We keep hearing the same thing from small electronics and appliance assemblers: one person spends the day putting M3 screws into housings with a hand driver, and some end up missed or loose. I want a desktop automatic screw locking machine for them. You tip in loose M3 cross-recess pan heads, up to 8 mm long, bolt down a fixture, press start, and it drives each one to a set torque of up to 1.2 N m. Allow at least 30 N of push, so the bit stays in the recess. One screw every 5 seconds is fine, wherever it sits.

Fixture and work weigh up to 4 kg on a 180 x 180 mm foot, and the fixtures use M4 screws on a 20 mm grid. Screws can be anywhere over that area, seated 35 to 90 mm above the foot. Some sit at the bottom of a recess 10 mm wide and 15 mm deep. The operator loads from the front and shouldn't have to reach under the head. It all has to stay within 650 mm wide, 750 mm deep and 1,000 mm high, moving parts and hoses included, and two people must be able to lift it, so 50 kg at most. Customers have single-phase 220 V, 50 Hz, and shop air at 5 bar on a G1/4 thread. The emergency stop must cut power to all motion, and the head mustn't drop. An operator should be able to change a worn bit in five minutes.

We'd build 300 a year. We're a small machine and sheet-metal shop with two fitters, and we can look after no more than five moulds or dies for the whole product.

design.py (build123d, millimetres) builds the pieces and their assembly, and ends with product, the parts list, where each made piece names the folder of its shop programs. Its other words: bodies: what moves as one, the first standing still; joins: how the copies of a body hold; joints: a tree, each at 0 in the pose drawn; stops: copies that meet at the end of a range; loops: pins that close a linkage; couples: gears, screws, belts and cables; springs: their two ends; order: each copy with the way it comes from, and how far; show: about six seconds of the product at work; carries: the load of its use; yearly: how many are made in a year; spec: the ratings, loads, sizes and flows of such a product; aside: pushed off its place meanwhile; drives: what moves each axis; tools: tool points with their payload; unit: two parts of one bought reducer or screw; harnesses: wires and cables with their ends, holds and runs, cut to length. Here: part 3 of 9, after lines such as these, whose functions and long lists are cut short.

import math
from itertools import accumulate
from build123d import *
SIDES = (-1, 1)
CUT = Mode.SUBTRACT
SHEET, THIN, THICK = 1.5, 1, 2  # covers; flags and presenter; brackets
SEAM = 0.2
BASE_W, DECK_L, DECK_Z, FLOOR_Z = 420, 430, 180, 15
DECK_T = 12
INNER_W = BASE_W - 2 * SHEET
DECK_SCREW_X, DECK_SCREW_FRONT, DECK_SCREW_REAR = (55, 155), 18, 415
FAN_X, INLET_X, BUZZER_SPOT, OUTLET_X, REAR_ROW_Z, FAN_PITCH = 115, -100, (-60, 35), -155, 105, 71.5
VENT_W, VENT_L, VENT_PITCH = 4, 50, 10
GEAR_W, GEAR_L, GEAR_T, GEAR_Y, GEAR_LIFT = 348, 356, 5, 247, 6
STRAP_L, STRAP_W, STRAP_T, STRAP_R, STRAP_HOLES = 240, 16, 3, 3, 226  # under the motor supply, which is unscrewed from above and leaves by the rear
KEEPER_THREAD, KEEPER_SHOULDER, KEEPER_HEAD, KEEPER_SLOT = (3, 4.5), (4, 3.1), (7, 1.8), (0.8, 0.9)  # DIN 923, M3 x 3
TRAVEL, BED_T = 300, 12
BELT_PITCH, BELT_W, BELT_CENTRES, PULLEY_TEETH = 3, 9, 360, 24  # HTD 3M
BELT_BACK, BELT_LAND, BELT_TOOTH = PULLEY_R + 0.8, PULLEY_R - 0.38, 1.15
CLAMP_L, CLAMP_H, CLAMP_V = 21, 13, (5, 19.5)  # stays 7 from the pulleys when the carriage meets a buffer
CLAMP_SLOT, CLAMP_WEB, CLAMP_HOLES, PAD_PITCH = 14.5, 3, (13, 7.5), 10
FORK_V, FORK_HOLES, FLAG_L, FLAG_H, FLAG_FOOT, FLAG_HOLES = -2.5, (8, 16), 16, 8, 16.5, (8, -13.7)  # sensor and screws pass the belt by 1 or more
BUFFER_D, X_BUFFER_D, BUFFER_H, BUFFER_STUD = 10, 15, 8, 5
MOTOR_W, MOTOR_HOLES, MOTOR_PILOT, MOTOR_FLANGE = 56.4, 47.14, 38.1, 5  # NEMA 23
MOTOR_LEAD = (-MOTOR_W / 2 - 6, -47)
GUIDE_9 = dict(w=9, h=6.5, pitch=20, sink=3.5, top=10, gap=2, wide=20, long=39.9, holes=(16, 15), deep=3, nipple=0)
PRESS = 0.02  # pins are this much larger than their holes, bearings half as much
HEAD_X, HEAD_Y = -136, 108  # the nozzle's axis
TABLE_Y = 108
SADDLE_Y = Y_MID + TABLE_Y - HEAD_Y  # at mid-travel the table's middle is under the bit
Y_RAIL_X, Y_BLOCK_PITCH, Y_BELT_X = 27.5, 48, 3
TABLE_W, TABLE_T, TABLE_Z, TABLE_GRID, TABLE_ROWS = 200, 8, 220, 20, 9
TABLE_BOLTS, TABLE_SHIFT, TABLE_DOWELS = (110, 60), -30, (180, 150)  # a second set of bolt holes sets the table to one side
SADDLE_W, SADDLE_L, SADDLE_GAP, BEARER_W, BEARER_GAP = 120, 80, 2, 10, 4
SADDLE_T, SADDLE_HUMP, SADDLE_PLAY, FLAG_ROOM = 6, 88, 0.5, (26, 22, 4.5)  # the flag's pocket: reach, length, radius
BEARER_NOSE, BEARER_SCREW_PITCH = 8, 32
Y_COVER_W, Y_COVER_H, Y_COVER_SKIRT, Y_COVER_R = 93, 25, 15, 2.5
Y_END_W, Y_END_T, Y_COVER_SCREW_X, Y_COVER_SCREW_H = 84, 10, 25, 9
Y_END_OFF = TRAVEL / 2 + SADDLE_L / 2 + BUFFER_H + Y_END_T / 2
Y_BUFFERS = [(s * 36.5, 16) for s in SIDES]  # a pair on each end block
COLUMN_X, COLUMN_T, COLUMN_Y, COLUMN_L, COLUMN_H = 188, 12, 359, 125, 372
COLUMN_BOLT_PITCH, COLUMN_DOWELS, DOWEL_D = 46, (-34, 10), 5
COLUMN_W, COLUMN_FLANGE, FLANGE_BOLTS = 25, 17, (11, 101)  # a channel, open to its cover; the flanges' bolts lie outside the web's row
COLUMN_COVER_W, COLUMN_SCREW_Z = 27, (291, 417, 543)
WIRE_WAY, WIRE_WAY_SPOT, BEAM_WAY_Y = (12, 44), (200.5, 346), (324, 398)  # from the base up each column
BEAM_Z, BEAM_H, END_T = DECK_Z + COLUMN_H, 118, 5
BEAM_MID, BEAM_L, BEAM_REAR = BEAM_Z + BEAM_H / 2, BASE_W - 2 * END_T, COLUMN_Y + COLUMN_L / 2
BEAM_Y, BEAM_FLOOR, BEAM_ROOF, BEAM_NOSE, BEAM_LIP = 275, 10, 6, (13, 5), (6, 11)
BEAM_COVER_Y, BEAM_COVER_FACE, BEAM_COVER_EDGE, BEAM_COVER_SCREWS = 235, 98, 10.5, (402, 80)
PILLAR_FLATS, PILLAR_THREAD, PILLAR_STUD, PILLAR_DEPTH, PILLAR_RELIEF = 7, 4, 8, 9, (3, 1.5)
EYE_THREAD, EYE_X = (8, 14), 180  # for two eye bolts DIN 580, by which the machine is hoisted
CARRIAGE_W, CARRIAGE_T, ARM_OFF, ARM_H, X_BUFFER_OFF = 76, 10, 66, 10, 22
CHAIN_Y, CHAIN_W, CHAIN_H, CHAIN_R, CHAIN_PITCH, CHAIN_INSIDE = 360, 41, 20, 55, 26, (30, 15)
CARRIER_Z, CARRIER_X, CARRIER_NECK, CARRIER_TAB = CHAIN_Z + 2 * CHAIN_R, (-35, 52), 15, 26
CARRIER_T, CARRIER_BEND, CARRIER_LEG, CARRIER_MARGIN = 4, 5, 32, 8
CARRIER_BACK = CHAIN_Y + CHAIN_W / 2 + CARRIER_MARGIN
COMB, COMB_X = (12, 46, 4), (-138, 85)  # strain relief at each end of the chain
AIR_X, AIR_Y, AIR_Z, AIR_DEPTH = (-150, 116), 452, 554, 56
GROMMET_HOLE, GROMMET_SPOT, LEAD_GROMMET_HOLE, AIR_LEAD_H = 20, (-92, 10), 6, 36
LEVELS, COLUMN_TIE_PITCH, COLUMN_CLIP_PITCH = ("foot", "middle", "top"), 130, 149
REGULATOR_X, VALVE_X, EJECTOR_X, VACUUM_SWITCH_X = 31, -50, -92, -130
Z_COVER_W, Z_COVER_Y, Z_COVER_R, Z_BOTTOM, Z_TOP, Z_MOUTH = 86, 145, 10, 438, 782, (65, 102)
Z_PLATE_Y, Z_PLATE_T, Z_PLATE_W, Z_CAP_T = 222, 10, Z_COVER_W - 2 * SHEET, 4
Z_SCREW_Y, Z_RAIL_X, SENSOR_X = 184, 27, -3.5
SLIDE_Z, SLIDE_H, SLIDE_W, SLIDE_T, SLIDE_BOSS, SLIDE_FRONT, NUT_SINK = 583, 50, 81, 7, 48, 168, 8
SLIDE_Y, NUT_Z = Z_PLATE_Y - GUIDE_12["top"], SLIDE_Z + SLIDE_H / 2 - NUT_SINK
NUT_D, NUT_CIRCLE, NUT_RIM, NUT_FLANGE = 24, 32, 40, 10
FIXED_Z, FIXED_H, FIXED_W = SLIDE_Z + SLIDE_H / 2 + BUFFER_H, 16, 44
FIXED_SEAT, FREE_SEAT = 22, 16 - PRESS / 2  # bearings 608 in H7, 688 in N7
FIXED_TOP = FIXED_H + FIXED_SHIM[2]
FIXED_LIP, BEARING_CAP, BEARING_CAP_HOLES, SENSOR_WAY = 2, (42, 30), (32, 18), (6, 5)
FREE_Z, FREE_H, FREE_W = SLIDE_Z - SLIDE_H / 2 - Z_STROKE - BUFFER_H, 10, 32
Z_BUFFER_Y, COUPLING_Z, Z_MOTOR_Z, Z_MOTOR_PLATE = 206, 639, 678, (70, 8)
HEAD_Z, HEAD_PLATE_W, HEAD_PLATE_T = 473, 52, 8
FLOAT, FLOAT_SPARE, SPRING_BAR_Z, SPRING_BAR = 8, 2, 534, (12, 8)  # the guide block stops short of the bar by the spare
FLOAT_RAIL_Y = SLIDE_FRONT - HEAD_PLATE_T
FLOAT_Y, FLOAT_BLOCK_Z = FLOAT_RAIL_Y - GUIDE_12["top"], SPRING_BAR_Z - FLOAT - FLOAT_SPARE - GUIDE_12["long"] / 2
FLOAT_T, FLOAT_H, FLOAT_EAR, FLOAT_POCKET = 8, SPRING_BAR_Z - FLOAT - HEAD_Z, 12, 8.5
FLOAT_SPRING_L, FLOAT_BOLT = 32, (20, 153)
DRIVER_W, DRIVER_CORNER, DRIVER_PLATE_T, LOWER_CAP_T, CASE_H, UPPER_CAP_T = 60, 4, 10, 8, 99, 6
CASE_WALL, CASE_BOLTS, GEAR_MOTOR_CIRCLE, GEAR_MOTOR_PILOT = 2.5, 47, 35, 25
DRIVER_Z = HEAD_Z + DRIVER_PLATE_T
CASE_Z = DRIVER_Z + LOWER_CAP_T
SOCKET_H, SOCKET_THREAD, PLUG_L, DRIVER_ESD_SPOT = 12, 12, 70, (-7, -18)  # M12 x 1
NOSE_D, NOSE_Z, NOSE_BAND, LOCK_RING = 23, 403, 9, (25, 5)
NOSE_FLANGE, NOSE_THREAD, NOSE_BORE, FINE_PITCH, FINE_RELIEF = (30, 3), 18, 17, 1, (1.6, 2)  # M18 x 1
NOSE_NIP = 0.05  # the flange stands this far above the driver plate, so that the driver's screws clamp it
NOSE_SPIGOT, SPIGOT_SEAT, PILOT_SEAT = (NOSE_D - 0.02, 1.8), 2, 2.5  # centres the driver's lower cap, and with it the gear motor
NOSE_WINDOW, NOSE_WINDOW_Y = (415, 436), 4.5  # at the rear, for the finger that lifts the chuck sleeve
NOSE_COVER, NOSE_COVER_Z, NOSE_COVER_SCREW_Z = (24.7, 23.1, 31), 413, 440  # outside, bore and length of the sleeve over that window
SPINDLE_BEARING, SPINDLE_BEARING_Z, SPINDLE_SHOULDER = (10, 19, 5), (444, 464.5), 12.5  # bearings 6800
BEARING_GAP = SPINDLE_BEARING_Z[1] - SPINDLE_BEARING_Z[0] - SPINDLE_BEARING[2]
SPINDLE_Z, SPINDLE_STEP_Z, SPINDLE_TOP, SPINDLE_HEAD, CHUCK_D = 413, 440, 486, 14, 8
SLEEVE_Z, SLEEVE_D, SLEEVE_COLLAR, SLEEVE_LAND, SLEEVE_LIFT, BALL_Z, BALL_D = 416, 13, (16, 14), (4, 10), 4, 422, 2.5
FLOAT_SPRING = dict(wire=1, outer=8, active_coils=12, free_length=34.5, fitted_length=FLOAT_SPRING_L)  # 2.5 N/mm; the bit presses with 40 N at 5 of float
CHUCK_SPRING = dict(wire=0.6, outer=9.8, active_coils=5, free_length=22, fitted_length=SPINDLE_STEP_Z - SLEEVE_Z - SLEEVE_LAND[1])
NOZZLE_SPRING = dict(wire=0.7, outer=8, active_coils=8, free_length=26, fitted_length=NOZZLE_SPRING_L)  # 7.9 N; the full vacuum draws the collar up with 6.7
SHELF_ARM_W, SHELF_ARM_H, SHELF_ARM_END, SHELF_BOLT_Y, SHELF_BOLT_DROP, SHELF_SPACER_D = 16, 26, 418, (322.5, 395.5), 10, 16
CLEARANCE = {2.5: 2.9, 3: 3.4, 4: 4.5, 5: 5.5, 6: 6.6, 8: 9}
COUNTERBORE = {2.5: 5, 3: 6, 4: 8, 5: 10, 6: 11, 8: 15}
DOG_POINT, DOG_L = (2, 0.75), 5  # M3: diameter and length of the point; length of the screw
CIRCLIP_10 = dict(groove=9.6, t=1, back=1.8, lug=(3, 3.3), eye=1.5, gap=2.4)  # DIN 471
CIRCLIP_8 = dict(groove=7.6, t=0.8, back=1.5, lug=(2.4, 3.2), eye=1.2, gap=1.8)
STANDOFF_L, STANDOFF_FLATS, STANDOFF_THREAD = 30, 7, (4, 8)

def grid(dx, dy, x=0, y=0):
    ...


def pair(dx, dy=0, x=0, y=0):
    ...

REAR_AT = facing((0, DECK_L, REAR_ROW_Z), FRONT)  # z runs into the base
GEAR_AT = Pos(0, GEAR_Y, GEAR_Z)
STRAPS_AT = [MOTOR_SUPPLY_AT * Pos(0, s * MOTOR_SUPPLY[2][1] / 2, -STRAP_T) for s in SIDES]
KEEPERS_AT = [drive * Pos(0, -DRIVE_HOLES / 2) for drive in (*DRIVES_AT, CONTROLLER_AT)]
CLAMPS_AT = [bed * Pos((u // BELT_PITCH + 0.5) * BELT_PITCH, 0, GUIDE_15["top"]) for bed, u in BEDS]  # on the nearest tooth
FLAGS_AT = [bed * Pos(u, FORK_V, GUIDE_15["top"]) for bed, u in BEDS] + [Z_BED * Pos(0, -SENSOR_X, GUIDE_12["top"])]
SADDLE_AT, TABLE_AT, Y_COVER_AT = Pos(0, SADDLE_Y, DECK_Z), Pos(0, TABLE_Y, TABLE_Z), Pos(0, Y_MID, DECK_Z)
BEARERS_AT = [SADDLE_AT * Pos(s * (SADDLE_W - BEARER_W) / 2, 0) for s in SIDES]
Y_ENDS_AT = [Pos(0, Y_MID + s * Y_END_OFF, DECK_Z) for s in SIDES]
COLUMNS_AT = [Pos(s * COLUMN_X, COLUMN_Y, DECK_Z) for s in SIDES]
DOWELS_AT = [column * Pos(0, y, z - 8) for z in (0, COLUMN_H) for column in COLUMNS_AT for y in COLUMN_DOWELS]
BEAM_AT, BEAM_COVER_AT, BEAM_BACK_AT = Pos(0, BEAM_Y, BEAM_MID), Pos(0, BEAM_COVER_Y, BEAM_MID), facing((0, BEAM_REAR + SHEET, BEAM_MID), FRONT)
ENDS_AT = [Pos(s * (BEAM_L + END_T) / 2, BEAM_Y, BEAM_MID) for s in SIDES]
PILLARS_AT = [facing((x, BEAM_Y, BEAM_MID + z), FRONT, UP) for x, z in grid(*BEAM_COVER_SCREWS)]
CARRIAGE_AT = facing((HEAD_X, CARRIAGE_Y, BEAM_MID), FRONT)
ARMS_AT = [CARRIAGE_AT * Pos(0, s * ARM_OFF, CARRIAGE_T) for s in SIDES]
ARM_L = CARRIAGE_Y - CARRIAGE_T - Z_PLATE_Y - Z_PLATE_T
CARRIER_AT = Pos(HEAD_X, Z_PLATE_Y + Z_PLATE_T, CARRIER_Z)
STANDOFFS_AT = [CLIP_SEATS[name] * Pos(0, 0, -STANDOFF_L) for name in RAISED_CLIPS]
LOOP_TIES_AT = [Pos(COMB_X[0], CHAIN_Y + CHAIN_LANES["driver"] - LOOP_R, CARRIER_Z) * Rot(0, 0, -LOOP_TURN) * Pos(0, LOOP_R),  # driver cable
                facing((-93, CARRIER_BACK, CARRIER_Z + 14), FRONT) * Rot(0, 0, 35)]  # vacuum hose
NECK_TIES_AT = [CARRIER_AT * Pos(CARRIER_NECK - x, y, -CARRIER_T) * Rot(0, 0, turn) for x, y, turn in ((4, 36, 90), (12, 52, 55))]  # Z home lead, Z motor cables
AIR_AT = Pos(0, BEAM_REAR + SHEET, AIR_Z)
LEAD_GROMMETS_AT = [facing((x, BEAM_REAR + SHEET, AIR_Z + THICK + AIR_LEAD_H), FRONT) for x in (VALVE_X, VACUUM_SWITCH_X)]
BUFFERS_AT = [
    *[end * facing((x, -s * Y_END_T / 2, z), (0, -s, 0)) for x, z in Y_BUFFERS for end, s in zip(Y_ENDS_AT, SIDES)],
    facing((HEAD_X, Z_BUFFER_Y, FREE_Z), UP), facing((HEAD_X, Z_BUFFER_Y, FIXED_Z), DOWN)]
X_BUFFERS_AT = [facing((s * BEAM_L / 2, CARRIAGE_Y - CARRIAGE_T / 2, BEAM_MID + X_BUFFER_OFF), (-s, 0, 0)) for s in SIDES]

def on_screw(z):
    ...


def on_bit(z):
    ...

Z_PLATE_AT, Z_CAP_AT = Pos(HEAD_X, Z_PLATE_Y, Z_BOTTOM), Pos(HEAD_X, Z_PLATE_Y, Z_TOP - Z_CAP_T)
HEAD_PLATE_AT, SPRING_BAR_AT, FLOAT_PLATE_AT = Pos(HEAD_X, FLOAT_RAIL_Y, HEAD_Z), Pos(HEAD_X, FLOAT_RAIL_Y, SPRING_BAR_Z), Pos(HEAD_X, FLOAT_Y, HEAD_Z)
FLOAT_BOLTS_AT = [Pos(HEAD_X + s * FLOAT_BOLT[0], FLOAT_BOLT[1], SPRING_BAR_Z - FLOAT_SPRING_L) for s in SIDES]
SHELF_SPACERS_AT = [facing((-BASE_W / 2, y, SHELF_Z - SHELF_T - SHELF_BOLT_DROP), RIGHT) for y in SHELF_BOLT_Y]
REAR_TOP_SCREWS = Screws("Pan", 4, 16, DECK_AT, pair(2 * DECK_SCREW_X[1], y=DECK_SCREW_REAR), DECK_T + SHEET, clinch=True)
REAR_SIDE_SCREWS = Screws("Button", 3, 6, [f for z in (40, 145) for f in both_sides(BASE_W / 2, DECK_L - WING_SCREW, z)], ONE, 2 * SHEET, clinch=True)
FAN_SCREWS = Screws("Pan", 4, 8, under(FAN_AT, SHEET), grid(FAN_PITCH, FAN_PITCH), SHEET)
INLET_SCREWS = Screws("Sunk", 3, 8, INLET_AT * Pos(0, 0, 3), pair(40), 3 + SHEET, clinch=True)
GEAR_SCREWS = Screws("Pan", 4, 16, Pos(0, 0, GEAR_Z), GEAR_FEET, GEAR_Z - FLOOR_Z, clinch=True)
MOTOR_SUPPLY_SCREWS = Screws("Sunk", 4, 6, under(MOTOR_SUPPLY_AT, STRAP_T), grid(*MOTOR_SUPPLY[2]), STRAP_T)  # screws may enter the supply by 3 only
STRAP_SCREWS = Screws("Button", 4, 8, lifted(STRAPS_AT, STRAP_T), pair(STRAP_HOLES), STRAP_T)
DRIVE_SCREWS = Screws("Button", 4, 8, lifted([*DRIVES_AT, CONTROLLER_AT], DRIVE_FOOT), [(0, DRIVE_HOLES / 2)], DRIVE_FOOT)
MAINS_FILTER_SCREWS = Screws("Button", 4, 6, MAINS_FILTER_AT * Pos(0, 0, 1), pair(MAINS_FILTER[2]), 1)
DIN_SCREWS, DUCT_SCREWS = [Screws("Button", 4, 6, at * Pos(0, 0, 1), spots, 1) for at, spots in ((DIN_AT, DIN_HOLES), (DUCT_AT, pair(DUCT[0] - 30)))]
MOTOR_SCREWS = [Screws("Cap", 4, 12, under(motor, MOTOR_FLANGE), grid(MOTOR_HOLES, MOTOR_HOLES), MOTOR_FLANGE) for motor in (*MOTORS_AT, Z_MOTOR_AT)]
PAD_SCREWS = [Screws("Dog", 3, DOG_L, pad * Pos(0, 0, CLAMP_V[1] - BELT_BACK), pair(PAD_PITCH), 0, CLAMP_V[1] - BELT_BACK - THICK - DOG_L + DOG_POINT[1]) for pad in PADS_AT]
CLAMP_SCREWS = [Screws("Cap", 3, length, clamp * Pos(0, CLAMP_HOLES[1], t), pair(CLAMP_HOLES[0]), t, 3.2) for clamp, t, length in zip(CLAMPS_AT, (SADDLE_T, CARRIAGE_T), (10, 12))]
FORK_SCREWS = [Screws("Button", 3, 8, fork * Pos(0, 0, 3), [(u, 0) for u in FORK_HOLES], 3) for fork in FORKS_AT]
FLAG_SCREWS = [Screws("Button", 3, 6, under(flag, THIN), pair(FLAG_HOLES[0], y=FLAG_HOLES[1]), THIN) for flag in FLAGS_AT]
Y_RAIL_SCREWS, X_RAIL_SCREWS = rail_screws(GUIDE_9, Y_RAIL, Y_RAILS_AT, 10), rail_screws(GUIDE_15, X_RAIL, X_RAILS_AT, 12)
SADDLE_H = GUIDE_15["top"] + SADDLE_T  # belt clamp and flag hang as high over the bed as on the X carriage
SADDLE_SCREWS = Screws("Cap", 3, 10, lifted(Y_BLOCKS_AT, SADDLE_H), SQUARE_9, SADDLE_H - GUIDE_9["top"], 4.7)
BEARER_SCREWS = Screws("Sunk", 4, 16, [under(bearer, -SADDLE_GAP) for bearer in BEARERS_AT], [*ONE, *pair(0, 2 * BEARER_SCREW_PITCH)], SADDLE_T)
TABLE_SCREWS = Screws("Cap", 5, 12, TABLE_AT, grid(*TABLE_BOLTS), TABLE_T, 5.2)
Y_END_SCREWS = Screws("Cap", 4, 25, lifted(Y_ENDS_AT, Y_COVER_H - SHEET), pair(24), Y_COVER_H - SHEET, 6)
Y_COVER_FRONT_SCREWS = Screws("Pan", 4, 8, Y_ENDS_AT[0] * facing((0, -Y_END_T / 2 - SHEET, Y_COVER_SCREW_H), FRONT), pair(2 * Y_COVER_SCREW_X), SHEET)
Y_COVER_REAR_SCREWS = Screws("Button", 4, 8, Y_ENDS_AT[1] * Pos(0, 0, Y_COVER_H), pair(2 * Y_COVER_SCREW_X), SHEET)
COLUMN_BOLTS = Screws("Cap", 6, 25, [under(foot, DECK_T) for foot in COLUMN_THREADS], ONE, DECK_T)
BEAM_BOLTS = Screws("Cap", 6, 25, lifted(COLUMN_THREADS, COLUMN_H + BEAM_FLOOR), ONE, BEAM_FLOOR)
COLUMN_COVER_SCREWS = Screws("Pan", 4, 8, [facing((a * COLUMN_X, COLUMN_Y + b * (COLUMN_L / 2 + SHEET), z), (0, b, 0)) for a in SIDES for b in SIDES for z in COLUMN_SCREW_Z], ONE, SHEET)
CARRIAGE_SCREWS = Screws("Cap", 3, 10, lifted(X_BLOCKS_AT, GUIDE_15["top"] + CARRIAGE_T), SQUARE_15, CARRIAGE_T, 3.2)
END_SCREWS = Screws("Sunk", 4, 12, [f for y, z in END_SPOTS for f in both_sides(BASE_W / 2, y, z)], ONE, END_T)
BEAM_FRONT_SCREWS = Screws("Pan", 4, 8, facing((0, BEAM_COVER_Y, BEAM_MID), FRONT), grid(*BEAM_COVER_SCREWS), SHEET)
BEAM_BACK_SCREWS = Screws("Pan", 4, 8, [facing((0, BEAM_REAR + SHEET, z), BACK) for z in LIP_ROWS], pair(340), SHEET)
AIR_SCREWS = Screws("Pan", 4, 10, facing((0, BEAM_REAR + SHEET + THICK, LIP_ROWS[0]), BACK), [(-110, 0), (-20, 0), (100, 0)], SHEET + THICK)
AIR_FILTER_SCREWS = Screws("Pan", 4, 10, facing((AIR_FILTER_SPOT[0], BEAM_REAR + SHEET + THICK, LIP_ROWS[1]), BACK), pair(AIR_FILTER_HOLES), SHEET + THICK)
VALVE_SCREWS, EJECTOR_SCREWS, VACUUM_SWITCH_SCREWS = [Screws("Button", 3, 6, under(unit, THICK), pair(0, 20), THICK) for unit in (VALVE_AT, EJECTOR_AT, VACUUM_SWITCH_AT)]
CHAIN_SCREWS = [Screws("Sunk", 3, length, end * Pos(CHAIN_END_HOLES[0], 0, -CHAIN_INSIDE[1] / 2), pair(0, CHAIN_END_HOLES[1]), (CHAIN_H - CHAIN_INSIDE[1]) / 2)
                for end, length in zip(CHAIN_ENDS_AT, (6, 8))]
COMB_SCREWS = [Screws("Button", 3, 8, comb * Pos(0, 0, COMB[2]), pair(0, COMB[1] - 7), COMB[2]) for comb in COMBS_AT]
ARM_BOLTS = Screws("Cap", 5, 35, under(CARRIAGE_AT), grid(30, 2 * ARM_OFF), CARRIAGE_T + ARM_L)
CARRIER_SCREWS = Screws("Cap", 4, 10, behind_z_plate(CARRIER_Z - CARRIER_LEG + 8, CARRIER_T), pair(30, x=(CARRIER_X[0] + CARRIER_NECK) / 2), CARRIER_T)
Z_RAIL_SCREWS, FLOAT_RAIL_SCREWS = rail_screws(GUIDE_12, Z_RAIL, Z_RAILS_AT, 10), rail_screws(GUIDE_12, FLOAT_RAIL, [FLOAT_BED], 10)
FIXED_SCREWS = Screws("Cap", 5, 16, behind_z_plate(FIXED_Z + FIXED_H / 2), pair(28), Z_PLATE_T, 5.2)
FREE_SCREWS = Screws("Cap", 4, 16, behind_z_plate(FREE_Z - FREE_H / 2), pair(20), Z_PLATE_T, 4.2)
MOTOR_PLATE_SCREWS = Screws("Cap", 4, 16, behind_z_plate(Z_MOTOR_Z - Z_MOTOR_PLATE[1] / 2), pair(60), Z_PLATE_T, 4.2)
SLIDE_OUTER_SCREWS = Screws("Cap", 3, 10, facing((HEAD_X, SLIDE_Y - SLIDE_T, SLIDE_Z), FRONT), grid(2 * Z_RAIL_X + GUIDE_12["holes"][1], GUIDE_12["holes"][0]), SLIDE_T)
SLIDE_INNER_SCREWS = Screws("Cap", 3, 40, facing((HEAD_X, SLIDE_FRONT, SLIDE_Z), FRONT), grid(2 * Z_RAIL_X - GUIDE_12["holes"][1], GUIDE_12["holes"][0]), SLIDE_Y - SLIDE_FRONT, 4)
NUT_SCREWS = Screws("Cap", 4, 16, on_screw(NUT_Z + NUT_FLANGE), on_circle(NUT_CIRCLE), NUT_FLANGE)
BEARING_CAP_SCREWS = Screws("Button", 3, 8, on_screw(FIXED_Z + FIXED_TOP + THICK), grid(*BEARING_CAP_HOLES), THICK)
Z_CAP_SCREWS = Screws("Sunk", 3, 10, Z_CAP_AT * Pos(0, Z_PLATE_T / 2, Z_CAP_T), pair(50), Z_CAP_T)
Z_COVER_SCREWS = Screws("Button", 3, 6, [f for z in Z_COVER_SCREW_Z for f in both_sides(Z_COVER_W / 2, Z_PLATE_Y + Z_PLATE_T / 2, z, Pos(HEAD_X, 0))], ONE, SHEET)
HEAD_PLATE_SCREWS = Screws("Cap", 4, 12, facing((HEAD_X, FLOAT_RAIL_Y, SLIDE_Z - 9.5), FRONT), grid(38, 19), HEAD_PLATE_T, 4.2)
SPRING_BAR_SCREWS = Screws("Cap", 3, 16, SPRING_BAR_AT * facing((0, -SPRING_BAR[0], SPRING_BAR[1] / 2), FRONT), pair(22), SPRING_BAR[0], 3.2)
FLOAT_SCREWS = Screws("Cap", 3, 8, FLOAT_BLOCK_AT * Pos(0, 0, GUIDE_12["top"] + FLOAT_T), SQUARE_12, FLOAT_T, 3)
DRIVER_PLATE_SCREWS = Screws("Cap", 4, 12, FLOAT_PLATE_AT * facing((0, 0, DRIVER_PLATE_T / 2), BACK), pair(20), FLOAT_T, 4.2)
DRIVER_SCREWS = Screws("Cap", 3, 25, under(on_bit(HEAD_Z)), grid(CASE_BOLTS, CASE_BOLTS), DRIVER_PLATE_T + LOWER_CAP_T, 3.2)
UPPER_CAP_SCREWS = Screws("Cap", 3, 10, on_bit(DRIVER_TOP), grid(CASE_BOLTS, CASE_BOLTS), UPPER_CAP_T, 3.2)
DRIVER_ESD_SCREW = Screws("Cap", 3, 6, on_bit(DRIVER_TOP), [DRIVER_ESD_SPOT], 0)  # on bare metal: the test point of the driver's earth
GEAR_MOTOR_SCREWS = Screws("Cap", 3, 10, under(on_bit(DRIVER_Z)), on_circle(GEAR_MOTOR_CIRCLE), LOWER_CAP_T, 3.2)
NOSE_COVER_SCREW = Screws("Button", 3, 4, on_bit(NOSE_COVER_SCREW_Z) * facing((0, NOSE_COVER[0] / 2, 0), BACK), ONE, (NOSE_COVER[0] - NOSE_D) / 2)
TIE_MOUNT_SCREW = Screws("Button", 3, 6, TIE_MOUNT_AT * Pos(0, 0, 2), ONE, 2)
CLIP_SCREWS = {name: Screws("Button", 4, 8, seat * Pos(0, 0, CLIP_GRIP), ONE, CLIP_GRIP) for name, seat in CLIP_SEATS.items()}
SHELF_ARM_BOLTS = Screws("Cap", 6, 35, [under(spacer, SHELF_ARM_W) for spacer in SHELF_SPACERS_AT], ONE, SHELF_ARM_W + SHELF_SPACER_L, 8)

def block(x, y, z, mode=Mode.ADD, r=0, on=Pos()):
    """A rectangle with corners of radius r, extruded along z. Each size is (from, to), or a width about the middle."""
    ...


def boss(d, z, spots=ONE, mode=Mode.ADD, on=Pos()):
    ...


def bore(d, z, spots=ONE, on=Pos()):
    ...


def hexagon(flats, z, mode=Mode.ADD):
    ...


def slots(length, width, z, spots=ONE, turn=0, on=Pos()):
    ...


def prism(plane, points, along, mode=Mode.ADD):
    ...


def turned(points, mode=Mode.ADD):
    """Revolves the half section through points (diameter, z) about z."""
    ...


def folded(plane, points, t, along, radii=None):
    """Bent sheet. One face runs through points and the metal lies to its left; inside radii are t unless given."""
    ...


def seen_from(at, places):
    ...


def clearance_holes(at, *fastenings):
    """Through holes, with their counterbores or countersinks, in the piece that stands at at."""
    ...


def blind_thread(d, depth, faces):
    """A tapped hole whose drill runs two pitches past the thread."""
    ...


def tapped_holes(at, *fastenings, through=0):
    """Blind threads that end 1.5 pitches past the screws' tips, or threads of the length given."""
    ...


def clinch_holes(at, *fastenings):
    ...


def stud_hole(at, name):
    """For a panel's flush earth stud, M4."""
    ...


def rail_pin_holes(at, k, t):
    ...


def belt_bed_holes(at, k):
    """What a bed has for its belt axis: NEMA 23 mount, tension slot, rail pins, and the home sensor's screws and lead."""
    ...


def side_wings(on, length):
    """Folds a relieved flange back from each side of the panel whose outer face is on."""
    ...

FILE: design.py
def make_rear_panel():
    low, top = FLOOR_Z + SHEET + SEAM - REAR_ROW_Z, DECK_Z - DECK_T - REAR_ROW_Z
    with BuildPart() as panel:
        block(INNER_W, (low, top - SEAM), (0, SHEET), r=2)
        side_wings(Rot(0, 180, 0), (low + 6, top - 6))
        for s in SIDES:
            x = s * DECK_SCREW_X[1]
            block((x - 15 - SHEET, x + 15 + SHEET), (top - 2 * SHEET - 0.5, top), (0, SHEET), CUT)
            folded(Plane.YZ, [(top - 10, 0), (top, 0), (top, 24)], SHEET, (x - 15, x + 15))
        for k in range(-4, 5):  # the fan's grille
            slots(2 * round(math.sqrt(38 ** 2 - (8 * k) ** 2)), 5, (0, SHEET), [(FAN_X, 8 * k)])
        block(27.5, 32, (0, SHEET), CUT, 2, Pos(INLET_X, 0))  # IEC 60320 C14 with fuse
        bore(16.2, (0, SHEET), [BUZZER_SPOT])
        bore(8.2, (0, SHEET), [(OUTLET_X, 0)])
        clearance_holes(REAR_AT, FAN_SCREWS)
        clinch_holes(REAR_AT, REAR_TOP_SCREWS, REAR_SIDE_SCREWS, INLET_SCREWS)
        stud_hole(REAR_AT, "rear panel")
    return panel.part


def make_gear_plate():
    with BuildPart() as plate:
        block(GEAR_W, GEAR_L, (-GEAR_T, 0), r=4)
        clearance_holes(GEAR_AT, GEAR_SCREWS)
        bore(KEEPER_THREAD[0], (-GEAR_T, 0), on=seen_from(GEAR_AT, KEEPERS_AT))
        tapped_holes(GEAR_AT, STRAP_SCREWS, DRIVE_SCREWS, MAINS_FILTER_SCREWS, DIN_SCREWS, DUCT_SCREWS, through=GEAR_T)
    return plate.part


def make_supply_strap():
    with BuildPart() as strap:
        block(STRAP_L, STRAP_W, (0, STRAP_T), r=STRAP_R)
        clearance_holes(STRAPS_AT[0], MOTOR_SUPPLY_SCREWS, STRAP_SCREWS)
    return strap.part


# ---- Belt axes
def make_belt_clamp():
    """Straddles the endless belt, whose teeth drive it by seven grooves; set screws, at 0.3 N m, press a pad on its back and keep them in."""
    with BuildPart() as clamp:
        block(CLAMP_L, CLAMP_V, (-CLAMP_H, 0))
        teeth = CLAMP_L // BELT_PITCH
        bore(2.2, (-CLAMP_H, 0.5 - CLAMP_WEB), [((k + 0.5 - teeth / 2) * BELT_PITCH, BELT_LAND - 0.15) for k in range(teeth)])
        block(CLAMP_L, (BELT_LAND, CLAMP_SLOT), (-CLAMP_H, -CLAMP_WEB), CUT)
        tapped_holes(CLAMPS_AT[0], CLAMP_SCREWS[0], through=CLAMP_H)
        tapped_holes(CLAMPS_AT[0], PAD_SCREWS[0], through=CLAMP_V[1] - CLAMP_SLOT)
    return clamp.part


def make_belt_pad():
    """The set screws' dog points stand in its holes and keep it in the clamp."""
    with BuildPart() as pad:
        block(CLAMP_L, BELT_W, (0, THICK), r=1)
        bore(DOG_POINT[0] + 0.2, (0, THICK), pair(PAD_PITCH))
    return pad.part


def make_flag():
    with BuildPart() as flag:
        folded(Plane.YZ, [(THIN / 2, -FLAG_H), (THIN / 2, 0), (-FLAG_FOOT, 0)], THIN, FLAG_L)
        clearance_holes(FLAGS_AT[0], FLAG_SCREWS[0])
    return flag.part


def make_saddle():
    """Rides on four guide blocks with the belt between them, and reaches out under the cover's skirts."""
    roof, seat, (reach, length, radius) = SADDLE_H - SADDLE_T, GUIDE_9["wide"] + 2 * SADDLE_PLAY, FLAG_ROOM
    with BuildPart() as saddle:
        block(SADDLE_HUMP, SADDLE_L, (SADDLE_GAP, SADDLE_H))
        block(SADDLE_W + 3, SADDLE_L, (SADDLE_GAP, SADDLE_GAP + SADDLE_T))
        block(2 * Y_RAIL_X + seat, SADDLE_L, (0, GUIDE_9["top"]), CUT)
        block(2 * Y_RAIL_X - seat, SADDLE_L, (0, roof), CUT)
        block((0, reach), length, (0, roof), CUT, radius)
        slots(38, 12, (roof, SADDLE_H), [(Y_BELT_X, -SADDLE_L / 2)], 90)  # passes the idler's bolt
        clearance_holes(SADDLE_AT, SADDLE_SCREWS, CLAMP_SCREWS[0], BEARER_SCREWS)
        tapped_holes(SADDLE_AT, FLAG_SCREWS[0], through=SADDLE_T)
    return saddle.part


def make_table_bearer():
    """Holds the table ahead of the saddle, so that the bit reaches equally far before and behind its middle."""
    with BuildPart() as bearer:
        block(BEARER_W, (TABLE_Y - SADDLE_Y - TABLE_BOLTS[1] / 2 - BEARER_NOSE, SADDLE_L / 2), (BEARER_GAP, TABLE_Z - TABLE_T - DECK_Z))
        block(BEARER_W, SADDLE_L, (0, SADDLE_GAP + SADDLE_T), CUT)
        tapped_holes(BEARERS_AT[0], TABLE_SCREWS, BEARER_SCREWS)
    return bearer.part


def make_table():
    with BuildPart() as table:
        block(TABLE_W, TABLE_W, (-TABLE_T, 0), r=3)
        with GridLocations(TABLE_GRID, TABLE_GRID, TABLE_ROWS, TABLE_ROWS):
            Hole(2)  # M4, for the fixture
        with GridLocations(*TABLE_DOWELS, 2, 2):
            Hole(DOWEL_D / 2)  # H7, for its dowels
        with Locations(*grid(*TABLE_BOLTS), *grid(*TABLE_BOLTS, x=TABLE_SHIFT)):
            CounterBoreHole(CLEARANCE[5] / 2, COUNTERBORE[5] / 2, TABLE_SCREWS.sink)
    return table.part


def make_y_end_block():
    with BuildPart() as end:
        block(Y_END_W, Y_END_T, (0, Y_COVER_H - SHEET))
        chamfer(end.edges().group_by(Axis.Z)[-1], SHEET)  # clears the cover's bends
        clearance_holes(Y_ENDS_AT[0], Y_END_SCREWS)
        tapped_holes(Y_ENDS_AT[0], Y_COVER_FRONT_SCREWS, through=Y_END_T)
        tapped_holes(Y_ENDS_AT[1], Y_COVER_REAR_SCREWS)
        bore(4, Y_END_T, Y_BUFFERS, Rot(90, 0, 0))
    return end.part


def make_y_cover():
    half, end = Y_COVER_W / 2, Y_END_OFF + Y_END_T / 2 + SHEET
    bend = Y_COVER_R + SHEET
    with BuildPart() as cover:
        folded(Plane.XZ, [(half, Y_COVER_H - Y_COVER_SKIRT), (half, Y_COVER_H), (-half, Y_COVER_H), (-half, Y_COVER_H - Y_COVER_SKIRT)],
               SHEET, (-end, end - 2 * SHEET - 0.5), [Y_COVER_R] * 2)
        folded(Plane.YZ, [(10 - end, Y_COVER_H), (-end, Y_COVER_H), (-end, 0.5)], SHEET, Y_COVER_W - 2 * bend - 1)
        block(Y_COVER_W, (0.5, Y_COVER_H - 2 * SHEET - 0.5), (end - SHEET, end), r=2, on=Rot(90, 0, 0))
        clearance_holes(Y_COVER_AT, Y_COVER_FRONT_SCREWS, Y_COVER_REAR_SCREWS)
    return cover.part


# ---- Bridge
def column(side):
    """A channel, whose flanges stiffen the bridge against the X drive; the cables rise between them."""
    at, inner, outer = COLUMNS_AT[side > 0], -side * COLUMN_T / 2, side * (COLUMN_W - COLUMN_T / 2)
    with BuildPart() as plate:
        block((inner, outer), COLUMN_L, (0, COLUMN_H))
        block((-inner, outer), COLUMN_L - 2 * COLUMN_FLANGE, (0, COLUMN_H), CUT)
        bore(DOWEL_D - PRESS, (-2, 18), on=seen_from(at, DOWELS_AT))
        tapped_holes(at, COLUMN_BOLTS, BEAM_BOLTS, COLUMN_COVER_SCREWS, TIE_MOUNT_SCREW)
        tapped_holes(at, *[screw for name, screw in CLIP_SCREWS.items() if name.endswith(LEVELS)])
        tapped_holes(at, SHELF_ARM_BOLTS, through=COLUMN_T)
    return plate.part


def make_left_column():
    return column(-1)


def make_right_column():
    return column(1)


def column_cover(side):
    """Closes the cable duct on the column's outer side."""
    out, half = side * (BASE_W / 2 - COLUMN_X), side * (COLUMN_L / 2 + SHEET)
    edge = out - side * COLUMN_COVER_W
    with BuildPart() as cover:
        folded(Plane.XY, [(edge, -half), (out, -half), (out, half), (edge, half)], SHEET, (SEAM, COLUMN_H - SEAM))
        clearance_holes(COLUMNS_AT[side > 0], COLUMN_COVER_SCREWS)
        if side < 0:
            bore(SHELF_SPACER_D + 1, (0, SHEET), on=seen_from(COLUMNS_AT[0], SHELF_SPACERS_AT))
    return cover.part


def make_left_column_cover():
    return column_cover(-1)


def make_right_column_cover():
    return column_cover(1)


def beam_section():
    half, depth = BEAM_H / 2, BEAM_REAR - BEAM_Y
    floor, roof, lip = BEAM_FLOOR - half, half - BEAM_ROOF, depth - BEAM_LIP[0]
    return [(-BEAM_NOSE[0], -half), (depth, -half), (depth, floor + BEAM_LIP[1]), (lip, floor + BEAM_LIP[1]), (lip, floor, 1),
            (BED_T, floor, 4), (BED_T, roof, 4), (lip, roof, 1), (lip, roof - BEAM_LIP[1]), (depth, roof - BEAM_LIP[1]), (depth, half),
            (-BEAM_NOSE[0], half), (-BEAM_NOSE[0], half - BEAM_NOSE[1]), (0, half - BEAM_NOSE[1], 1), (0, BEAM_NOSE[1] - half, 1), (-BEAM_NOSE[0], BEAM_NOSE[1] - half)]


def make_beam():
    """An extruded channel, open to the rear; its web is the bed of the X axis."""
    half = BEAM_H / 2
    floor, roof = BEAM_FLOOR - half, half - BEAM_ROOF
    with BuildPart() as beam:
        prism(Plane.YZ, beam_section(), BEAM_L)
        belt_bed_holes(BEAM_AT, 1)
        for s in SIDES:  # wire ways from the columns
            block(22, BEAM_WAY_Y, (-half, floor), CUT, 4, Pos(s * BEAM_L / 2, -BEAM_Y))
        block(54, CHAIN_INSIDE[0] + 4, (roof, half), CUT, 6, Pos(COMB_X[1] + 35, CHAIN_Y - BEAM_Y))  # to the chain
        bore(DOWEL_D, (8, 8 + BEAM_FLOOR), on=seen_from(BEAM_AT, DOWELS_AT[4:]))
        bore(PILLAR_THREAD, (-BED_T, 0), on=seen_from(BEAM_AT, PILLARS_AT))
        bore(STANDOFF_THREAD[0], (-BEAM_FLOOR, 0), on=seen_from(BEAM_AT, STANDOFFS_AT[:-1]))
        blind_thread(*EYE_THREAD, [Pos(s * EYE_X, BED_T / 2, half) for s in SIDES])
        clearance_holes(BEAM_AT, BEAM_BOLTS)
        tapped_holes(BEAM_AT, END_SCREWS)
        tapped_holes(BEAM_AT, X_RAIL_SCREWS, through=BED_T)
        tapped_holes(BEAM_AT, BEAM_BACK_SCREWS, AIR_SCREWS, AIR_FILTER_SCREWS, CHAIN_SCREWS[1], COMB_SCREWS[1], CLIP_SCREWS["Z beam"], through=BEAM_ROOF)
    return beam.part


def beam_end(side):
    half, front, rear = BEAM_H / 2, BEAM_COVER_Y + SHEET + SEAM - BEAM_Y, BEAM_REAR - BEAM_Y
    corner = half - BEAM_COVER_FACE / 2 + 1
    with BuildPart() as end:
        prism(Plane.YZ, [(front, corner - half), (front + corner, -half), (rear, -half), (rear, half), (front + corner, half), (front, half - corner)], END_T)
        clearance_holes(ENDS_AT[side > 0], END_SCREWS)
        bore(4, (-END_T, 0), on=seen_from(ENDS_AT[0], X_BUFFERS_AT[:1]))
    return end.part


def make_left_beam_end():
    return beam_end(-1)


def make_right_beam_end():
    return beam_end(1)

def make_cover_pillar():
    length, d, (root, relief) = BEAM_Y - BEAM_COVER_Y - SHEET, PILLAR_THREAD, PILLAR_RELIEF
    with BuildPart() as pillar:
        hexagon(PILLAR_FLATS, (0, length))
        turned([(0, -PILLAR_STUD), (d - 1, -PILLAR_STUD), (d, 0.5 - PILLAR_STUD), (d, -relief), (root, -relief), (root, 0), (0, 0)])
        blind_thread(d, PILLAR_DEPTH, Pos(0, 0, length))
    return pillar.part


def make_beam_cover():
    half, edge = BEAM_COVER_FACE / 2, BEAM_COVER_EDGE
    with BuildPart() as cover:
        folded(Plane.YZ, [(edge, half + edge), (0, half), (0, -half), (edge, -half - edge)], SHEET, BASE_W)
        clearance_holes(BEAM_COVER_AT, BEAM_FRONT_SCREWS)
    return cover.part


def make_beam_back():
    with BuildPart() as cover:
        block(BASE_W, BEAM_H, (0, SHEET), r=2)
        bore(GROMMET_HOLE, (0, SHEET), [GROMMET_SPOT])
        bore(LEAD_GROMMET_HOLE, (0, SHEET), on=seen_from(BEAM_BACK_AT, LEAD_GROMMETS_AT))
        slots(VENT_L, VENT_W, (0, SHEET), [(130 + k * VENT_PITCH, 0) for k in range(7)], 90)
        clearance_holes(BEAM_BACK_AT, BEAM_BACK_SCREWS, AIR_SCREWS, AIR_FILTER_SCREWS)
    return cover.part


def make_air_shelf():
    with BuildPart() as shelf:
        folded(Plane.YZ, [(0, 24), (0, 0), (AIR_DEPTH, 0)], THICK, AIR_X)
        bore(30.5, (0, THICK), [(REGULATOR_X, AIR_Y - AIR_AT.position.Y)])
        clearance_holes(AIR_AT, AIR_SCREWS, VALVE_SCREWS, EJECTOR_SCREWS, VACUUM_SWITCH_SCREWS)
    return shelf.part


def make_x_carriage():
    """Stands out of the beam above and below the cover; its ears meet the buffers."""
    half, top, ear = CARRIAGE_W / 2, ARM_OFF + ARM_H / 2, (BEAM_L - TRAVEL) / 2 - BUFFER_H
    right = [(half, -top), (half, X_BUFFER_OFF - 8, 4), (ear, X_BUFFER_OFF - 8), (ear, X_BUFFER_OFF + 8), (half, X_BUFFER_OFF + 8, 4), (half, top)]
    with BuildPart() as carriage:
        prism(Plane.XY, right + [(-p[0], *p[1:]) for p in reversed(right)], (0, CARRIAGE_T))
        slots(28, 12, (0, CARRIAGE_T), [(-half, 0)])  # passes the idler's bolt
        clearance_holes(CARRIAGE_AT, CARRIAGE_SCREWS, CLAMP_SCREWS[1], ARM_BOLTS)
        tapped_holes(CARRIAGE_AT, FLAG_SCREWS[1], through=CARRIAGE_T)
    return carriage.part


def make_x_arm():
    with BuildPart() as arm:
        block(CARRIAGE_W, ARM_H, (0, ARM_L))
        clearance_holes(ARMS_AT[0], ARM_BOLTS)
    return arm.part


def make_chain_carrier():
    reach = CARRIER_BACK - CARRIER_AT.position.Y
    with BuildPart() as carrier:
        folded(Plane.YZ, [(reach, CARRIER_TAB), (reach, 0), (0, 0), (0, -CARRIER_LEG)], CARRIER_T, CARRIER_X, [CARRIER_BEND] * 2)
        block((CARRIER_NECK, CARRIER_X[1]), (0, reach - CHAIN_W - 2 * CARRIER_MARGIN), (-CARRIER_LEG, 0), CUT)
        bore(4.5, (-CARRIER_T, 0), pair(0, 11), seen_from(CARRIER_AT, LOOP_TIES_AT))
        for tie, spots in zip(seen_from(CARRIER_AT, NECK_TIES_AT), ([(0, 5)], pair(0, 12))):
            slots(7, CARRIER_T, (0, CARRIER_T), spots, on=tie)
        tapped_holes(CARRIER_AT, CHAIN_SCREWS[0], COMB_SCREWS[0], through=CARRIER_T)
        clearance_holes(CARRIER_AT, CARRIER_SCREWS)
    return carrier.part


# ---- Z axis
def make_z_plate():
    with BuildPart() as plate:
        block(Z_PLATE_W, (0, Z_PLATE_T), (0, Z_TOP - Z_CAP_T - Z_BOTTOM))
        slots(36, 18, (-Z_PLATE_T, 0), [(0, Z_MOTOR_Z - MOTOR_LEAD[1] - Z_BOTTOM)], on=Rot(90, 0, 0))  # for the motor's and sensor's cables
        rail_pin_holes(Z_PLATE_AT, 2, Z_PLATE_T)
        clearance_holes(Z_PLATE_AT, FIXED_SCREWS, FREE_SCREWS, MOTOR_PLATE_SCREWS)
        tapped_holes(Z_PLATE_AT, Z_RAIL_SCREWS, ARM_BOLTS, CARRIER_SCREWS, FORK_SCREWS[2], through=Z_PLATE_T)
        tapped_holes(Z_PLATE_AT, Z_COVER_SCREWS, Z_CAP_SCREWS)
    return plate.part


def make_z_cover():
    half, front = Z_COVER_W / 2, Z_COVER_Y - Z_PLATE_Y
    with BuildPart() as cover:
        folded(Plane.XY, [(-half, Z_PLATE_T), (-half, front), (half, front), (half, Z_PLATE_T)], SHEET, (0, Z_TOP - Z_BOTTOM), [Z_COVER_R - SHEET] * 2)
        block(Z_MOUTH[0], (front, front + SHEET), (0, Z_MOUTH[1]), CUT)
        clearance_holes(Z_PLATE_AT, Z_COVER_SCREWS)
    return cover.part


def make_z_cap():
    half, front, corner = Z_PLATE_W / 2 - SEAM, Z_COVER_Y + SHEET + SEAM - Z_PLATE_Y, Z_COVER_R - SHEET
    with BuildPart() as cap:
        prism(Plane.XY, [(-half, Z_PLATE_T), (-half, front, corner), (half, front, corner), (half, Z_PLATE_T)], (0, Z_CAP_T))
        clearance_holes(Z_CAP_AT, Z_CAP_SCREWS)
    return cap.part


def sensor_way(z):
    """The home sensor's lead runs up the Z plate, under what is screwed to it."""
    block(SENSOR_WAY[0], (-SENSOR_WAY[1], 0), z, CUT, on=Pos(SENSOR_X, Z_PLATE_Y - Z_SCREW_Y))


def make_z_motor_plate():
    width, t = Z_MOTOR_PLATE
    with BuildPart() as plate:
        block(width, (-30, Z_PLATE_Y - Z_SCREW_Y), (-t, 0))
        bore(MOTOR_PILOT + 0.1, (-t, 0))  # NEMA 23
        sensor_way((-t, 0))
        tapped_holes(on_screw(Z_MOTOR_Z), MOTOR_SCREWS[2], through=t)
        tapped_holes(on_screw(Z_MOTOR_Z), MOTOR_PLATE_SCREWS)
    return plate.part


def make_fixed_bearing_block():
    """Two bearings 608 in one seat: the cap holds their outer rings on its lip, over a shim chosen to leave no play, and the locknut their inner rings on the screw's shoulder."""
    with BuildPart() as housing:
        block(FIXED_W, (-16, Z_PLATE_Y - Z_SCREW_Y), (0, FIXED_TOP))
        bore(19, (0, FIXED_TOP))
        bore(FIXED_SEAT, (FIXED_LIP, FIXED_TOP))
        sensor_way((0, FIXED_TOP))
        tapped_holes(on_screw(FIXED_Z), FIXED_SCREWS, BEARING_CAP_SCREWS)
        blind_thread(4, BUFFER_STUD + 2, seen_from(on_screw(FIXED_Z), BUFFERS_AT[5:]))
    return housing.part


def make_bearing_cap():
    with BuildPart() as cap:
        block(*BEARING_CAP, (0, THICK), r=3)
        bore(19, (0, THICK))
        clearance_holes(on_screw(FIXED_Z + FIXED_TOP), BEARING_CAP_SCREWS)
    return cap.part


def make_free_bearing_block():
    """Carries the screw's lower end in a bearing 688."""
    with BuildPart() as housing:
        block(FREE_W, (-13, Z_PLATE_Y - Z_SCREW_Y), (-FREE_H, 0))
        bore(14, (-FREE_H, 0))
        bore(FREE_SEAT, (-6, 0))
        tapped_holes(on_screw(FREE_Z), FREE_SCREWS)
        bore(4, (-FREE_H, 0), [(0, Z_BUFFER_Y - Z_SCREW_Y)])
    return housing.part


def make_z_slide():
    back = SLIDE_Y - Z_SCREW_Y
    with BuildPart() as slide:
        block(SLIDE_W, (back - SLIDE_T, back), SLIDE_H)
        block(SLIDE_BOSS, (SLIDE_FRONT - Z_SCREW_Y, back), (-SLIDE_H / 2, SLIDE_H / 2 - NUT_SINK))
        bore(NUT_D, SLIDE_H)
        clearance_holes(on_screw(SLIDE_Z), SLIDE_OUTER_SCREWS, SLIDE_INNER_SCREWS)
        tapped_holes(on_screw(SLIDE_Z), NUT_SCREWS, HEAD_PLATE_SCREWS, FLAG_SCREWS[2])
    return slide.part


# ---- Floating head
def make_head_plate():
    with BuildPart() as plate:
        block(HEAD_PLATE_W, (0, HEAD_PLATE_T), (0, SLIDE_Z + 7 - HEAD_Z))
        clearance_holes(HEAD_PLATE_AT, HEAD_PLATE_SCREWS)
        tapped_holes(HEAD_PLATE_AT, FLOAT_RAIL_SCREWS, SPRING_BAR_SCREWS, through=HEAD_PLATE_T)
    return plate.part


def make_spring_bar():
    with BuildPart() as bar:
        block(HEAD_PLATE_W, (-SPRING_BAR[0], 0), (0, SPRING_BAR[1]))
        bore(5.3, (0, SPRING_BAR[1]), pair(2 * FLOAT_BOLT[0], y=FLOAT_BOLT[1] - FLOAT_RAIL_Y))
        clearance_holes(SPRING_BAR_AT, SPRING_BAR_SCREWS)
    return bar.part


def make_float_plate():
    """The springs stand in pockets of its two ears, which meet the spring bar at the end of the float."""
    with BuildPart() as plate:
        block(HEAD_PLATE_W, (-FLOAT_T, 0), (0, FLOAT_H))
        for s in SIDES:
            block((s * HEAD_PLATE_W / 2, s * (HEAD_PLATE_W / 2 - FLOAT_EAR)), (0, FLOAT_EAR), (0, FLOAT_H))
        bore(FLOAT_POCKET, (0, FLOAT_SPRING_L), on=seen_from(FLOAT_PLATE_AT, FLOAT_BOLTS_AT))
        blind_thread(4, 10, seen_from(FLOAT_PLATE_AT, FLOAT_BOLTS_AT))
        clearance_holes(FLOAT_PLATE_AT, FLOAT_SCREWS, DRIVER_PLATE_SCREWS)
    return plate.part


def ring(outside, inside, length):
    with BuildPart() as tube:
        boss(outside, (0, length))
        bore(inside, (0, length))
    return tube.part


def coil(spring):
    return ring(spring["outer"], spring["outer"] - 2 * spring["wire"], spring["fitted_length"])


def make_float_spring():
    return coil(FLOAT_SPRING)


def make_chuck_spring():
    return coil(CHUCK_SPRING)


def make_nozzle_spring():
    return coil(NOZZLE_SPRING)


def driver_outline():
    with BuildSketch() as outline:
        Rectangle(DRIVER_W, DRIVER_W)
        chamfer(outline.vertices(), DRIVER_CORNER)
        fillet(outline.vertices(), 2)
    return outline.sketch


def make_driver_plate():
    with BuildPart() as plate:
        extrude(driver_outline(), amount=DRIVER_PLATE_T - NOSE_NIP)
        block(DRIVER_W, (0, FLOAT_Y - FLOAT_T - HEAD_Y), (0, DRIVER_PLATE_T - NOSE_NIP))
        bore(NOSE_D, (0, DRIVER_PLATE_T))
        bore(NOSE_FLANGE[0] + 0.5, (DRIVER_PLATE_T - NOSE_FLANGE[1], DRIVER_PLATE_T))
        clearance_holes(on_bit(HEAD_Z), DRIVER_SCREWS)
        tapped_holes(on_bit(HEAD_Z), DRIVER_PLATE_SCREWS)
    return plate.part


def make_driver_lower_cap():
    with BuildPart() as cap:
        extrude(driver_outline(), amount=LOWER_CAP_T)
        bore(NOSE_BORE, (0, LOWER_CAP_T))
        bore(NOSE_D, (0, SPIGOT_SEAT))  # H7
        bore(GEAR_MOTOR_PILOT, (LOWER_CAP_T - PILOT_SEAT, LOWER_CAP_T))
        clearance_holes(on_bit(DRIVER_Z), DRIVER_SCREWS, GEAR_MOTOR_SCREWS)
    return cap.part


def driver_room():
    inside = DRIVER_W - 2 * CASE_WALL
    with BuildSketch() as room:
        Rectangle(inside, inside)
        with GridLocations(inside, inside, 2, 2):
            Rectangle(15, 15, mode=CUT)
        fillet(room.vertices(), 3)
    return room.sketch


def make_driver_case():
    """An extruded tube with a screw boss in each corner."""
    with BuildPart() as case:
        extrude(driver_outline(), amount=CASE_H)
        extrude(driver_room(), amount=CASE_H, mode=CUT)
        tapped_holes(on_bit(CASE_Z), DRIVER_SCREWS, UPPER_CAP_SCREWS)
    return case.part


def make_driver_upper_cap():
    with BuildPart() as cap:
        extrude(driver_outline(), amount=UPPER_CAP_T)
        bore(SOCKET_THREAD, (0, UPPER_CAP_T))
        clearance_holes(on_bit(CASE_Z + CASE_H), UPPER_CAP_SCREWS)
        tapped_holes(on_bit(CASE_Z + CASE_H), DRIVER_ESD_SCREW, through=UPPER_CAP_T)
    return cap.part


def sleeve_of(outside, inside):
    """A turned piece between two profiles (diameter, z) that run upward."""
    with BuildPart() as sleeve:
        turned(outside + inside[::-1])
    return sleeve.part


def nose_profiles():
    top, (flange, t), seat, floor = DRIVER_Z - NOSE_Z, NOSE_FLANGE, SPINDLE_BEARING[1] - PRESS / 2, SPINDLE_BEARING_Z[0] - NOSE_Z
    spigot, end = NOSE_SPIGOT[0], top + NOSE_SPIGOT[1]
    return ([(NOSE_D - 0.6, 0), (NOSE_D - 0.6, NOSE_BAND), (NOSE_D - 0.04, NOSE_BAND + 0.5), (NOSE_D - 0.04, top - t), (flange, top - t), (flange, top), (spigot, top), (spigot, end - 0.3), (spigot - 0.6, end)],
            [(NOSE_THREAD, 0), (NOSE_THREAD, NOSE_BAND), (NOSE_BORE, NOSE_BAND), (NOSE_BORE, floor), (seat, floor), (seat, end - 1), (seat + 0.6, end)])


def make_nose():
    """Takes the spindle with its bearings and chuck in one bore, from above; the driver clamps its flange and the stack."""
    with BuildPart() as nose:
        add(sleeve_of(*nose_profiles()))
        block(NOSE_D, (NOSE_WINDOW_Y, NOSE_D), NOSE_WINDOW, CUT, on=Pos(0, 0, -NOSE_Z))
        tapped_holes(on_bit(NOSE_Z), NOSE_COVER_SCREW, through=NOSE_D / 2)
    return nose.part


def make_nose_cover():
    """Shuts the window over the turning chuck. With its screw out, it slides up the nose for a change of bit."""
    outside, inside, length = NOSE_COVER
    with BuildPart() as cover:
        boss(outside, (0, length))
        bore(inside, (0, length))
        bore(CLEARANCE[NOSE_COVER_SCREW.d], (-outside / 2, 0), on=seen_from(on_bit(NOSE_COVER_Z), NOSE_COVER_SCREW.faces))
    return cover.part


def make_bearing_sleeve():
    return ring(SPINDLE_BEARING[1] - 0.1, NOSE_BORE, BEARING_GAP)


def make_spindle_spacer():
    """Stands between the inner rings, as a bearing sleeve does between the outer ones."""
    return ring(SPINDLE_SHOULDER, SPINDLE_BEARING[0] + 0.1, BEARING_GAP)


def spindle_profile():
    """The outside, upward, and its grooves (root, from, to): two to DIN 471, and the grinding relief."""
    step, top, (journal, _, wide) = SPINDLE_STEP_Z - SPINDLE_Z, SPINDLE_TOP - SPINDLE_Z, SPINDLE_BEARING
    stop, clip, shoulder = SLEEVE_Z - SPINDLE_Z, SPINDLE_BEARING_Z[0] - SPINDLE_Z, SPINDLE_BEARING_Z[1] + wide - SPINDLE_Z
    root = CIRCLIP_10["groove"]
    return ([(CHUCK_D - 1, 0), (CHUCK_D - 0.05, 0.5), (CHUCK_D - 0.05, step), (root, step), (journal, step + 1), (journal, shoulder), (SPINDLE_SHOULDER, shoulder),
             (SPINDLE_HEAD, shoulder + 1), (SPINDLE_HEAD, top)],
            [(CIRCLIP_8["groove"], stop - 0.9, stop), (root, clip - 1.1, clip), (root, shoulder - 1.1, shoulder)])
